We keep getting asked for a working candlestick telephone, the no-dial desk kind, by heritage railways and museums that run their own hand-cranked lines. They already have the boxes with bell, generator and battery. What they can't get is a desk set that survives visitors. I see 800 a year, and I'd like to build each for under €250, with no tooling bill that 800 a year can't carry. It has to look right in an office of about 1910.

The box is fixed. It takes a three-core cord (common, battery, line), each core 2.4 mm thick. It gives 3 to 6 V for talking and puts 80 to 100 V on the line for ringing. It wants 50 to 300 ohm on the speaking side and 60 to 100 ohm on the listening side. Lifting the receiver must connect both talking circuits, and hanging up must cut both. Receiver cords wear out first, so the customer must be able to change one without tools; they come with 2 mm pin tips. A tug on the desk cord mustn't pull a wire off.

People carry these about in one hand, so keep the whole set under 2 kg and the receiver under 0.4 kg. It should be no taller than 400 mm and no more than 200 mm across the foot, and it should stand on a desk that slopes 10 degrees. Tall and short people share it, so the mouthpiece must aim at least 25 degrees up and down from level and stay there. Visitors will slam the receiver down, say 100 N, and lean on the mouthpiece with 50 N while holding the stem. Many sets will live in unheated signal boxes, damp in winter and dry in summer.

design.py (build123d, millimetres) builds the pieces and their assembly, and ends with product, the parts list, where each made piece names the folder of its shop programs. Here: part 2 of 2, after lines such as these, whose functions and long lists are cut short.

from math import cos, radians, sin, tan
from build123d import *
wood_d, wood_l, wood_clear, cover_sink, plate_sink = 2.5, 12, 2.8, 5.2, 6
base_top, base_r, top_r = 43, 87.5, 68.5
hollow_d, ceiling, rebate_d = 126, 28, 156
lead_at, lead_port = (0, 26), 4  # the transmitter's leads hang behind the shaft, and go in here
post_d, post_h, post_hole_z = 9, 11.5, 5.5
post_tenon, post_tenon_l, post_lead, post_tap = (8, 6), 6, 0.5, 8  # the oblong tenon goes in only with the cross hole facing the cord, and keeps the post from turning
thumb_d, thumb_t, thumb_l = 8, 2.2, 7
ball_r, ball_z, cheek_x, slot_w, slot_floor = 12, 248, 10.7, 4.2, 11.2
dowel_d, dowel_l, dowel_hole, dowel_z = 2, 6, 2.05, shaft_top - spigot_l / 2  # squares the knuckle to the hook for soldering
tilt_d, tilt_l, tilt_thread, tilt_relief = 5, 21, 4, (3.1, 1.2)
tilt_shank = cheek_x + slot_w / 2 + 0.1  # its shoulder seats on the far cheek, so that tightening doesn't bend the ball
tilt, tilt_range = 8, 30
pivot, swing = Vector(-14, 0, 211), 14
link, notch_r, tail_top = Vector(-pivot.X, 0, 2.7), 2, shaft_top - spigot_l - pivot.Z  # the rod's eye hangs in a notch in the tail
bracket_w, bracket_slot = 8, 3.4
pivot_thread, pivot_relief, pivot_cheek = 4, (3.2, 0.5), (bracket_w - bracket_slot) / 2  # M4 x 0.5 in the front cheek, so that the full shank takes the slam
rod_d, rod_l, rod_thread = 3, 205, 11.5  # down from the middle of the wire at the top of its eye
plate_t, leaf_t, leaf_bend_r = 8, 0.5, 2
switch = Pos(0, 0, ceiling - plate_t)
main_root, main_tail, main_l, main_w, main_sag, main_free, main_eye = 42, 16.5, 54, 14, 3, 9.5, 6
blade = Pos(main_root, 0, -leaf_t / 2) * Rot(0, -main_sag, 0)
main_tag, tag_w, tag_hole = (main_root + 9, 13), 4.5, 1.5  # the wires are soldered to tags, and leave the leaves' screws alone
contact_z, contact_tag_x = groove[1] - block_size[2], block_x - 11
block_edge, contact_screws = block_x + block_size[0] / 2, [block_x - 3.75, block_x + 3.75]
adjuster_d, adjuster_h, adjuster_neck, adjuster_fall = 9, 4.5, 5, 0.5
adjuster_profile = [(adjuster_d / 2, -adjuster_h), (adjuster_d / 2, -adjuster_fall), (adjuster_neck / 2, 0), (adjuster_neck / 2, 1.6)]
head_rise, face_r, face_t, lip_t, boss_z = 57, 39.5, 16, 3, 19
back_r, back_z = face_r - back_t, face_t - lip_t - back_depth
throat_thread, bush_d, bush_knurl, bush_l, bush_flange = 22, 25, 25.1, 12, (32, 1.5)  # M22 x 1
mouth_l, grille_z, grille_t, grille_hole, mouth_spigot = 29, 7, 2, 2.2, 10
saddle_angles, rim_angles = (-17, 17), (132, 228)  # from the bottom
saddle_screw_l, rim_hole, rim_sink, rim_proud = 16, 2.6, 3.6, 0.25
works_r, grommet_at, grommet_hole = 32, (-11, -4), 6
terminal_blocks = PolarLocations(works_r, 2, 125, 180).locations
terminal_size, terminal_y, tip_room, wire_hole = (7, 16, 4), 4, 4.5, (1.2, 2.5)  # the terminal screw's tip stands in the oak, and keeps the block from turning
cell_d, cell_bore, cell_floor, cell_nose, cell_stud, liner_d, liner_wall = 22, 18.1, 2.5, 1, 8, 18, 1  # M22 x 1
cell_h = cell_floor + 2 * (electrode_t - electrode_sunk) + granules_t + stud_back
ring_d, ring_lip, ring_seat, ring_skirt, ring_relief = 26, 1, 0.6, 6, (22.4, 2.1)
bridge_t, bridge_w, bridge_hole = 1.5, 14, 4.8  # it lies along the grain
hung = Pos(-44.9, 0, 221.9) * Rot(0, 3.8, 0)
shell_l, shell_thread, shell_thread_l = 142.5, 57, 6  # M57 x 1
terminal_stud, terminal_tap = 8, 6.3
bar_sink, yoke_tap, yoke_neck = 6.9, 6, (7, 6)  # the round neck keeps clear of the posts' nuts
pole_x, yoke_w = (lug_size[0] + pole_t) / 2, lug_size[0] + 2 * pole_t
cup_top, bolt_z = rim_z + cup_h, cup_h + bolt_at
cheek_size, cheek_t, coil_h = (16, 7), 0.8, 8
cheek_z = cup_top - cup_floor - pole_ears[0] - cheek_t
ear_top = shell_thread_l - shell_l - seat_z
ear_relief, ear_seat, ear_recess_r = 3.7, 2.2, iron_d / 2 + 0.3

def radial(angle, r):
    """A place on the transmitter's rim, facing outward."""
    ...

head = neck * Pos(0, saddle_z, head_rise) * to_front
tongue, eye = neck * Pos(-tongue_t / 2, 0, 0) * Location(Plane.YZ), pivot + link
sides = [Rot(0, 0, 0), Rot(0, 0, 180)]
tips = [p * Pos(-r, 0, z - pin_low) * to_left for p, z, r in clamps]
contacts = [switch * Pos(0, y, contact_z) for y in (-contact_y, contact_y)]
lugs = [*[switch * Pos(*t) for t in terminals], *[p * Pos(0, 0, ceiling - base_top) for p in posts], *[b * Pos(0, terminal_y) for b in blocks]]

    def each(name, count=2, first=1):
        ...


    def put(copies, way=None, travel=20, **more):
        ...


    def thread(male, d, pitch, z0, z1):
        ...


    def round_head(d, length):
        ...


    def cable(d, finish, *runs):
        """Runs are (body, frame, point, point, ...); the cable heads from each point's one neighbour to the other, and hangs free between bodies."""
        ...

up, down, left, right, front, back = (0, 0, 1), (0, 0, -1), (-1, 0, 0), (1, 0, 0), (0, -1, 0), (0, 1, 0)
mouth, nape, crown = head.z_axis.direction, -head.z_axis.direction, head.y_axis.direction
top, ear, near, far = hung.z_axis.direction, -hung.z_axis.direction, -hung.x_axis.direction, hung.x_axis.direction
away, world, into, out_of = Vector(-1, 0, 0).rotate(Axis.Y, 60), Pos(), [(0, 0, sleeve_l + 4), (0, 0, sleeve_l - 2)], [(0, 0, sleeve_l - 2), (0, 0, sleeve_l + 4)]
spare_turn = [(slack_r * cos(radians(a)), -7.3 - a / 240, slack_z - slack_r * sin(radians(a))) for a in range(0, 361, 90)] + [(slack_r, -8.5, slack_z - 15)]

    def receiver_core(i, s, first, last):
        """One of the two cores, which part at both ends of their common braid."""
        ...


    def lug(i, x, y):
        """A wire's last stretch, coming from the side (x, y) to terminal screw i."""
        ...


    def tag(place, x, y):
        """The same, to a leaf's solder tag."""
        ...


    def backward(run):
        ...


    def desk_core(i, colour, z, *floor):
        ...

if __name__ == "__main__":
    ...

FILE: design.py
    def transmitter_lead(s, colour, start, bend, sway, *end):
        """Hangs in a loop behind the knuckle, and on down behind the shaft; at each end a stay takes a pull off its terminal."""
        x, y = grommet_at[0] + s, grommet_at[1]
        return cable(1.4, f"{colour} cloth", backward(start), ("head", head, bend, (x - 3, y, back_z + 10), (x, y, back_z + 7), (x, y, back_z + 5), (x, y, back_z - 9)),
                     ("frame", world, (s - 8, 29, 241), (s - 7, 21, 232), (s - 3, 16, 195), (s + 2, 15, 140), (s + sway, 22, 82), (s + 1, lead_at[1], base_top + 10)),
                     ("frame", switch, *[(s, lead_at[1], z) for z in (base_top - ceiling + plate_t, plate_t, -4, -6)]), *end)

    golden_oak, old_brass, mottled = "#a5682f oak", "#9a8757 brass", "#b07b3c plastic"
    made = {
        "Base": ("oak", golden_oak), "Cover": ("steel DC01", "black paint"), "Felt": ("felt", "dark green felt"), "Nameplate": ("nickel silver", "polished nickel silver"),
        "Base post": ("brass C360", old_brass, thread(False, 3, 0.5, post_h - post_tap, post_h)),
        "Thumb screw": ("brass C360", old_brass, thread(True, 3, 0.5, 0, thumb_l - 1.2)),
        "Flange": ("brass C360", "nickel"), "Shaft": ("brass C260", "nickel"),         "Bracket": ("brass CC754S", "nickel", {"threads": [{"male": False, "d": pivot_thread, "pitch": 0.5, "from": [0, -bracket_slot / 2, 0], "to": [0, -bracket_w / 2, 0]}]}),
        "Knuckle": ("brass C360", "nickel", {"threads": [{"male": False, "d": tilt_thread, "pitch": 0.7, "from": [slot_w / 2, 0, 0], "to": [ball_r, 0, 0]}]}),
        "Tilt screw": ("free-cutting steel 11SMnPb30", "blackened steel", thread(True, tilt_thread, 0.7, -tilt_l, -tilt_shank - tilt_relief[1])),
        "Pivot screw": ("free-cutting steel 11SMnPb30", "nickel", thread(True, pivot_thread, 0.5, 0.1 - pivot_cheek, -pivot_relief[1])),
        "Hook": ("cast steel", "nickel"),  # GE300
        "Link rod": ("brass C260", "brass", thread(True, rod_d, 0.5, -rod_l, rod_thread - rod_l)),
        "Adjusting nut": ("phenolic laminate", "brown plastic", thread(False, rod_d, 0.5, -adjuster_h, adjuster_profile[-1][1])),
        "Switch plate": ("phenolic laminate", "brown plastic"), "Contact block": ("phenolic laminate", "brown plastic"), "Cord clamp": ("phenolic laminate", "brown plastic"),
        "Main spring": ("phosphor bronze", "bronze", {"flexible": True}), "Contact spring": ("phosphor bronze", "bronze", {"flexible": True}),
        "Tongue": ("nickel silver", "nickel"), "Saddle": ("nickel silver", "nickel"), "Face plate": ("oak", golden_oak), "Back cup": ("brass C260", "nickel"),
        "Throat bush": ("brass C360", "brass", thread(False, throat_thread, 1, -bush_flange[1], bush_l)),
        "Mouthpiece": ("bakelite", "#a63c22 plastic", thread(True, throat_thread, 1, -mouth_spigot, -2)),

        "Gasket": ("rubber NR", "black rubber"), "Transmitter diaphragm": ("aluminium 5052-H32", "black paint"),  # black on its front only
        "Damping spring": ("stainless spring steel 301", "stainless steel", {"flexible": True}), "Bridge": ("brass C260", "brass"),
        "Spring tip": ("rubber NR", "black rubber"), "Felt pad": ("felt", "dark green felt"),
        "Terminal block": ("brass C360", "brass", {"threads": [{"male": False, "d": 3, "pitch": 0.5, "from": [0, terminal_y, 0], "to": [0, terminal_y, -terminal_size[2]]}]}),
        "Cell": ("brass C360", "brass", thread(True, cell_d, 1, cell_h - ring_skirt, cell_h - cell_nose)), "Cell liner": ("phenolic laminate", "brown plastic"),
        "Cell ring": ("brass C360", "brass", thread(False, cell_d, 1, -ring_skirt, -ring_relief[1])), "Electrode stud": ("brass C360", "brass"),

        "Shell": ("bakelite", mottled, thread(True, shell_thread, 1, -shell_l, shell_thread_l - shell_l)),
        "Ear cap": ("bakelite", mottled, thread(False, shell_thread, 1, ear_relief, ear_top)),
        "Receiver diaphragm": ("steel DC01", "black paint"), "Receiver cup": ("brass CC754S", "brass"), "Pole": ("steel DC01", "blackened steel"),
        "Coil cheek": ("phenolic laminate", "brown plastic"), "Magnet bar": ("tool steel O1", "blackened steel"), "Yoke": ("mild steel S235", "blackened steel", thread(False, 3, 0.5, -yoke_tap, 0)),
        "End disc": ("bakelite", "#5e302c plastic"),
        "Receiver post": ("brass C360", old_brass, thread(False, 3, 0.5, post_h - terminal_tap, post_h))}
    standard = {
        "Post screw": "ISO7045 M3x16", "Terminal screw": "ISO7045 M3x8", "Leaf screw": "ISO7045 M3x8", "Block screw": "ISO7045 M3x16", "Clamp screw": "ISO7045 M3x12",
        "Yoke screw": "ISO10642 M3x8", "Lock nut": "ISO4032 M3", "Post nut": "ISO4032 M3", "Cell nut": "ISO4035 M4",
        "Terminal washer": "ISO7089 M3", "Post washer": "ISO7089 M3", "Wave washer": "DIN137 M3", "Tilt washer": "DIN137 M5"}
    in_brass = {  # oak eats steel; a steel bolt would shunt the magnet; a stud nut takes solder
        "Cover screw": "WOOD 2.5x12", "Plate screw": "WOOD 3x20", "Rim screw": "WOOD 2x10", "Pole bolt": "ISO7045 M3x20", "Pole nut": "ISO4032 M3",
        "Stud nut": "ISO4032 M3", "Stud washer": "ISO7089 M3"}
    product = {
        "name": "Candlestick telephone",
        "yearly": 800,
        "spec": {"size": [None, None, 345], "grams": 1600, "volts": 4.5,  # battery, induction coil and bell are in a separate box
                 "loads": [{"on": "Hook-1", "newtons": 100, "way": down, "at": (hung.position.X, 0, pivot.Z)},  # the receiver slammed down
                           {"on": "Mouthpiece-1", "newtons": 50, "way": nape, "at": (head * Pos(0, 0, boss_z + mouth_l)).position}]},  # with the other hand on the shaft
        "pieces": {
            **{name: {"folder": name.lower().replace(" ", "_"), "material": material, "finish": finish, **dict(*more)} for name, (material, finish, *more) in made.items()},
            **{name: {"bought": part} for name, part in standard.items()},
            **{name: {"bought": part, "material": "brass", "finish": "brass"} for name, part in in_brass.items()},
            **{name: round_head(wood_d, wood_l) for name in ("Flange screw", "Spring screw", "Bridge screw")},
            **{name: round_head(wood_d, saddle_screw_l) for name in ("Saddle screw", "Terminal block screw")}, "Nameplate screw": round_head(1.6, 8),
            "Knuckle pin": {"bought": f"ISO2338 {dowel_d}x{dowel_l}", "material": "brass", "finish": "nickel"},  # plated with the column
            "Tail screw": {"bought": "ISO 1207 slotted cheese head screw M3x12", "material": "brass", "finish": old_brass, **thread(True, 3, 0.5, -12, 0)},
            "Contact point": {"bought": "RIVET 1.5x0.5", "material": "silver", "finish": "silver"},
            "Contact flat": {"bought": "flat-head silver contact rivet 4.5 x 0.9, shank 2", "material": "silver", "finish": "silver", "set": True},
            "Lead stay": {"bought": "flanged brass eyelet 3.6 x 5", "material": "brass", "finish": "brass"},  # crimped on both leads, and drawn round
            "Pin tip": {"bought": "cord pin tip 2 mm", "material": "brass", "finish": old_brass},
            **{f"{name} grommet": {"bought": f"rubber grommet 4 x 6 x 9, groove {grip}", "material": "rubber", "finish": "black rubber"}
               for name, grip in (("Cup", 1), ("Lead", 2))},
            "Electrode": {"bought": "copper-backed polished carbon disc 13 x 1.5", "material": "carbon", "finish": "black", "grams": 0.4},
            "Granules": {"bought": "carbon microphone granules 0.3 mm, 500 ohm cm", "material": "carbon", "finish": "black", "grams": 0.3},  # 75 ohm; loose grains, drawn as one body
            "Mica": {"bought": "mica washer 20 x 3.1 x 0.05", "material": "mica", "finish": "clear", "grams": 0.1, "flexible": True},
            "Coil": {"bought": "enamelled copper wire 0.12 mm, 780 turns, 37 ohm", "material": "copper", "finish": "copper", "grams": 2.5}},  # wound over one turn of paper tape
        "bodies": {
            "frame": ["Base-1"], "hook": ["Hook-1"], "rod": ["Link rod-1", "Adjusting nut-1", "Lock nut-1"],
            "head": [f"{n}-1" for n in ("Tongue", "Saddle", "Face plate", "Throat bush", "Mouthpiece", "Back cup", "Cup grommet", "Gasket", "Transmitter diaphragm", "Bridge",
                                        "Cell", "Cell liner", "Granules", "Electrode stud", "Mica", "Stud washer", "Cell ring", "Felt pad", "Tilt washer")]
            + [c for n in ("Saddle screw", "Rim screw", "Damping spring", "Spring tip", "Spring screw", "Bridge screw", "Electrode", "Stud nut", "Cell nut",
                           "Terminal block", "Terminal block screw") for c in each(n)] + each("Terminal washer", 2, 6) + each("Terminal screw", 2, 4) + ["Lead stay-2"],
            "receiver": [f"{n}-1" for n in ("Shell", "Ear cap", "Receiver diaphragm", "Receiver cup", "Pole bolt", "Pole nut", "Yoke", "End disc", "Tail screw")]
            + [c for n in ("Lead grommet", "Pole", "Coil", "Magnet bar", "Yoke screw", "Receiver post", "Post washer", "Post nut") for c in each(n)]
            + each("Coil cheek", 4) + each("Thumb screw", 2, 3) + each("Pin tip", 2, 3) + ["Wave washer-6"]},
        "joins": [
            ["Flange-1", "Shaft-1", "solder"], ["Bracket-1", "Shaft-1", "solder"], ["Tongue-1", "Saddle-1", "solder"],  # silver brazed
            ["Knuckle-1", "Shaft-1", "solder"], ["Knuckle pin-1", "Knuckle-1", "solder"],  # soft soldered afterwards, so that the cheeks stay hard
            ["Electrode-1", "Cell-1", "solder"], ["Electrode-2", "Electrode stud-1", "solder"],  # soft soldered on their copper backs
            ["Throat bush-1", "Face plate-1", "press"],  # the knurl's crests are 0.4 tight in the oak, but drawn plain and 0.1 tight
            *[[c, "Base-1", "press"] for c in each("Base post")],  # the tenons are 0.1 tight, and a screw from below draws each post down
            ["Pole nut-1", "Pole bolt-1", "glue"], ["Pivot screw-1", "Bracket-1", "glue"],  # thread lock
            *[[f"Contact flat-{i}", f"Contact spring-{i}", "stake"] for i in (1, 2)],
            ["Felt pad-1", "Transmitter diaphragm-1", "glue"], *[[f"Spring tip-{i}", f"Damping spring-{i}", "glue"] for i in (1, 2)],
            ["Felt-1", "Cover-1", "glue"], *[[f"Coil cheek-{i + 1}", f"Pole-{i // 2 + 1}", "glue"] for i in range(4)], *[[f"Coil-{i}", f"Pole-{i}", "tie"] for i in (1, 2)]],
        "joints": [
            {"name": "tilt", "type": "hinge", "on": "frame", "moves": "head", "at": (0, 0, ball_z), "axis": right, "range": [-tilt_range - tilt, tilt_range - tilt],
             "holds_by": ["Knuckle-1", "Tilt washer-1"]},  # greased, it holds about 0.25 Nm; the head needs 0.1
            {"name": "hook", "type": "hinge", "on": "frame", "moves": "hook", "at": pivot, "axis": back, "range": [0, swing], "after": {"lift": 30}},  # the fork rises under the receiver
            {"name": "link", "type": "ball", "on": "hook", "moves": "rod", "at": eye, "axis": up, "range": {"tilt": [-swing, swing], "lean": [-swing, swing], "turn": [-3, 3]}},  # a wire eye in a notch
            {"name": "lift", "type": "slide", "on": "frame", "moves": "receiver", "at": hung.position, "axis": away, "range": [0, 60], "loose": True}],  # then free on its cord
        "loops": [{"between": ["rod", "frame"], "type": "slot", "at": (switch * Pos(0, 0, plate_t / 2)).position, "axis": back, "along": up}],
        "stops": [{"joint": "hook", "at": 0, "between": ["Hook-1", "Knuckle-1"]}, {"joint": "hook", "at": swing, "between": ["Hook-1", "Bracket-1"]}]
        + [{"joint": "tilt", "at": a - tilt, "between": ["Tongue-1", "Knuckle-1"]} for a in (-tilt_range, tilt_range)],
        "limbs": [{"name": "main leaf", "of": "Main spring-1", "box": [(-20, -10, -5), (main_root - 0.5, 10, 1)], "at": (switch * blade).position, "axis": front,
                   "range": [0, main_free], "with": each("Contact point")},
                  *[{"name": f"contact {i}", "of": f"Contact spring-{i}", "box": [(block_edge, -5, -1), (0, 5, 1)], "at": (contacts[i - 1] * Pos(block_edge, 0, -leaf_t / 2)).position, "axis": back,
                     "range": [0, 4], "with": [f"Contact flat-{i}"]} for i in (1, 2)]],
        "followers": [{"joint": "main leaf", "between": ["main leaf", "Adjusting nut-1"], "toward": 1},
                      *[{"joint": f"contact {i}", "between": [f"Contact flat-{i}", f"Contact point-{i}"], "toward": -1} for i in (1, 2)]],
        "cables": [  # red feeds the main spring; one contact leads through the transmitter to yellow, the other through the receiver to green
            receiver_core(0, 1, [(-77, -20, 215), (-91.5, -8, 199)], [(-124, -10, 23), (-111, -16, 25.5), (-100, -16, 31.5), (-88, -13, 43.5)]),
            receiver_core(1, -1, [(-81, 8, 221.5), (-89.5, 2, 210), (-95.5, -3, 197)], [(-125, -10, 21), (-121, -14, 15), (-114.5, -14, 11), (-107, -8, 16), (-95, 3, 32), (-86, 9, 45)]),
            desk_core(0, "green", -1, (8, 200), (12, 228), (27, 219), (38, 203), (52, 197), (59, 218), (52, 236), (40, 220), (24, 214), (14, 190), (14, 150), (7, 132)),
            desk_core(1, "yellow", 1.5, (-7, 186), (-16, 176), (-12, 140)),
            desk_core(2, "dark red", -1, (-44, 203), (-30, 215), (-13, 200), (4, 196), (17, 191), (19, 150)),
            transmitter_lead(0.7, "green", lug(5, -1, 0), (-17, 6, -7), 8, ("frame", switch, (-7, 24, -9), (-30, 18, -10), (-48, 15, -11)), tag(contacts[1] * Pos(contact_tag_x, 0), 0.4, 0.9)),
            transmitter_lead(-0.7, "brown", lug(6, -1, 0), (-17.5, -9, -7), 5, ("frame", switch, (-4, 27, -9), (-8, 28.5, -6)), ("frame", lugs[1], (-5, -4, -2), (-2.3, -2, -1.2))),
            cable(0.8, "copper", ("head", head * terminal_blocks[0], (-2, 0, -2), (-6, 0, -2.5)), ("head", head, (-10, 22, -4), (-bridge_w / 2, 24.5, -6))),  # soldered to the bridge, for the back electrode
            cable(0.5, "brown silk", ("head", head * terminal_blocks[1], (-2, 0, -2), (-7, 0, -2), (-13, 2, -0.8), (-18, -1, 0.1), (-24, 1.5, 0.1), (-28.8, 0, -0.2))),  # soldered to the front electrode's nut
            *[cable(1.4, f"{colour} cloth", backward(a), ("frame", switch, *between), b) for colour, a, between, b in (
                ("red", lug(2, 1, 0), [(38, 28, -2)], tag(switch * Pos(*main_tag), -0.4, 0.9)), ("green", lug(0, -1, 0), [(-36, 30, 0)], lug(4, 0.5, 0.85)),
                ("brown", tag(contacts[0] * Pos(contact_tag_x, 0), 0, -1), [(-52, -22, -5)], lug(3, 0.1, -1)))],
            *[cable(1, "brown cloth", ("receiver", hung * s, (0.5, -9, -3.5), (0, -8.5, -12), *spare_turn, (0, -8.2, -112), (0, -11.5, cup_top + 4), (0, -12, cheek_z - 0.5), (pole_x, -7.5, cheek_z - 3)))
              for s in sides],  # each is soldered to its coil's end, and bound in under the last turns
            cable(0.6, "copper", ("receiver", hung, *[(x, y, cheek_z - coil_h + 1) for x, y in ((-pole_x, 7.5), (0, 9.5), (pole_x, 7.5))]))],
        "order": [  # the granules are poured in, and each wire goes in with the pieces that it joins
            put("Base-1"), put("Nameplate-1", up), put(each("Nameplate screw"), up),
            {"group": "column", "steps": [
                put("Shaft-1"), put("Flange-1", down), put("Bracket-1", left), put("Knuckle-1", up), put("Knuckle pin-1", back), put("Link rod-1", down, 185),
                put("Hook-1", left, 30, aside={"Link rod-1": (0, 0, tail_top - link.Z - rod_d / 2)}),  # pushed up against the knuckle, the eye stands in the nose's way
                put("Pivot screw-1", front)]},
            put("@column", up, 40), put(each("Flange screw", 3), up),
            put(each("Base post"), up), put(each("Terminal washer", 2, 4), down), put(each("Wave washer", 2, 4), down), put(each("Post screw"), down),
            {"group": "main leaf", "steps": [put("Main spring-1"), put(each("Contact point"), up)]},
            *[{"group": f"contact {i}", "steps": [put(f"Contact spring-{i}"), put(f"Contact flat-{i}", up)]} for i in (1, 2)],
            {"group": "switch", "steps": [
                put("Switch plate-1"), put("@main leaf", down), put("Contact block-1", down), put("@contact 1", down), put("@contact 2", down),
                put(each("Terminal washer", 3), down), put(each("Wave washer", 3), down), put(each("Terminal screw", 3) + each("Leaf screw") + each("Block screw", 4), down)]},
            put("@switch", down, 30), put(each("Plate screw", 3), down), put("Adjusting nut-1", down), put("Lock nut-1", down),
            {"group": "stud", "steps": [put("Electrode stud-1"), put("Electrode-2", nape), put("Mica-1", mouth), put("Stud washer-1", mouth), put("Stud nut-1", mouth)]},
            {"group": "diaphragm", "steps": [put("Transmitter diaphragm-1"), put("Gasket-1", nape), put("Felt pad-1", nape)]},
            {"group": "cell", "steps": [
                put("Cell-1"), put("Electrode-1", mouth), put("Cell liner-1", mouth), put("Granules-1", mouth), put("@stud", mouth), put("Cell ring-1", mouth),
                put("Cell nut-1", nape), put("@diaphragm", mouth), put("Stud nut-2", mouth)]},
            *[{"group": f"damper {i}", "steps": [put(f"Damping spring-{i}"), put(f"Spring tip-{i}", mouth)]} for i in (1, 2)],
            {"group": "mount", "steps": [put("Saddle-1"), put("Tongue-1", -crown)]},
            {"group": "back", "steps": [put("Back cup-1"), put("Cup grommet-1", nape), put("Lead stay-2", mouth)]},
            {"group": "head", "steps": [
                put("Face plate-1"), put("Throat bush-1", nape), put("@cell", nape), put("@damper 1", nape), put("@damper 2", nape), put(each("Spring screw"), nape),
                put("Bridge-1", nape), put(each("Bridge screw"), nape), put("Cell nut-2", nape), put(each("Terminal block"), nape), put(each("Terminal block screw"), nape),
                put(each("Terminal washer", 2, 6), nape), put(each("Terminal screw", 2, 4), nape), put("@back", nape, 40),
                *[put(c, (head * radial(a, 0)).z_axis.direction) for c, a in zip(each("Rim screw"), rim_angles)], put("@mount", -crown),
                *[put(c, (head * radial(a, 0)).z_axis.direction, saddle_screw_l + 1) for c, a in zip(each("Saddle screw"), saddle_angles)], put("Mouthpiece-1", mouth),
                put("Tilt washer-1", left, 5)]},
            put("@head", up, 30), put("Tilt screw-1", left, 25), put("Lead stay-1", down),
            *[{"group": f"pole {i}", "steps": [put(f"Pole-{i}"), put(f"Coil cheek-{2 * i - 1}", ear), put(f"Coil cheek-{2 * i}", ear), put(f"Coil-{i}", in_place="wound")]} for i in (1, 2)],
            {"group": "magnet", "steps": [put("Yoke-1"), put("Magnet bar-1", near), put("Yoke screw-1", near), put("Magnet bar-2", far), put("Yoke screw-2", far)]},
            {"group": "works", "steps": [put("Receiver cup-1"), put(each("Lead grommet"), top), put("@pole 1", ear, 30), put("@pole 2", ear, 30), put("@magnet", top), put("Pole bolt-1", near, 25), put("Pole nut-1", far, 5)]},
            {"group": "end", "steps": [put("End disc-1"), put(each("Receiver post"), top), put(each("Post washer"), ear), put(each("Post nut"), ear)]},
            {"group": "receiver", "steps": [
                put("Shell-1"), put("@works", ear, 150), put("Receiver diaphragm-1", ear), put("Ear cap-1", ear), put("@end", top), put("Wave washer-6", top), put("Tail screw-1", top),
                *[put(f"Pin tip-{i + 1}", tips[i].z_axis.direction) for i in (2, 3)], put(each("Thumb screw", 2, 3), top)]},
            put(each("Pin tip"), left), put(each("Thumb screw"), up), put(each("Pin tip", 3, 5), up), put("Cord clamp-1", down), put(each("Clamp screw"), down),
            put("@receiver", away, 60), put("Cover-1", down), put(each("Cover screw"), down), put("Felt-1", down)],
        "show": [{"move": {"lift": 30, "hook": swing}, "seconds": 1.1}, {"move": {"lift": 60}, "seconds": 0.7}, {"move": {"tilt": -30}, "seconds": 1.2}, {"move": {"tilt": 0}, "seconds": 1.2},
                 {"move": {"lift": 30}, "seconds": 0.7}, {"move": {"lift": 0, "hook": 0}, "seconds": 1.1}]}
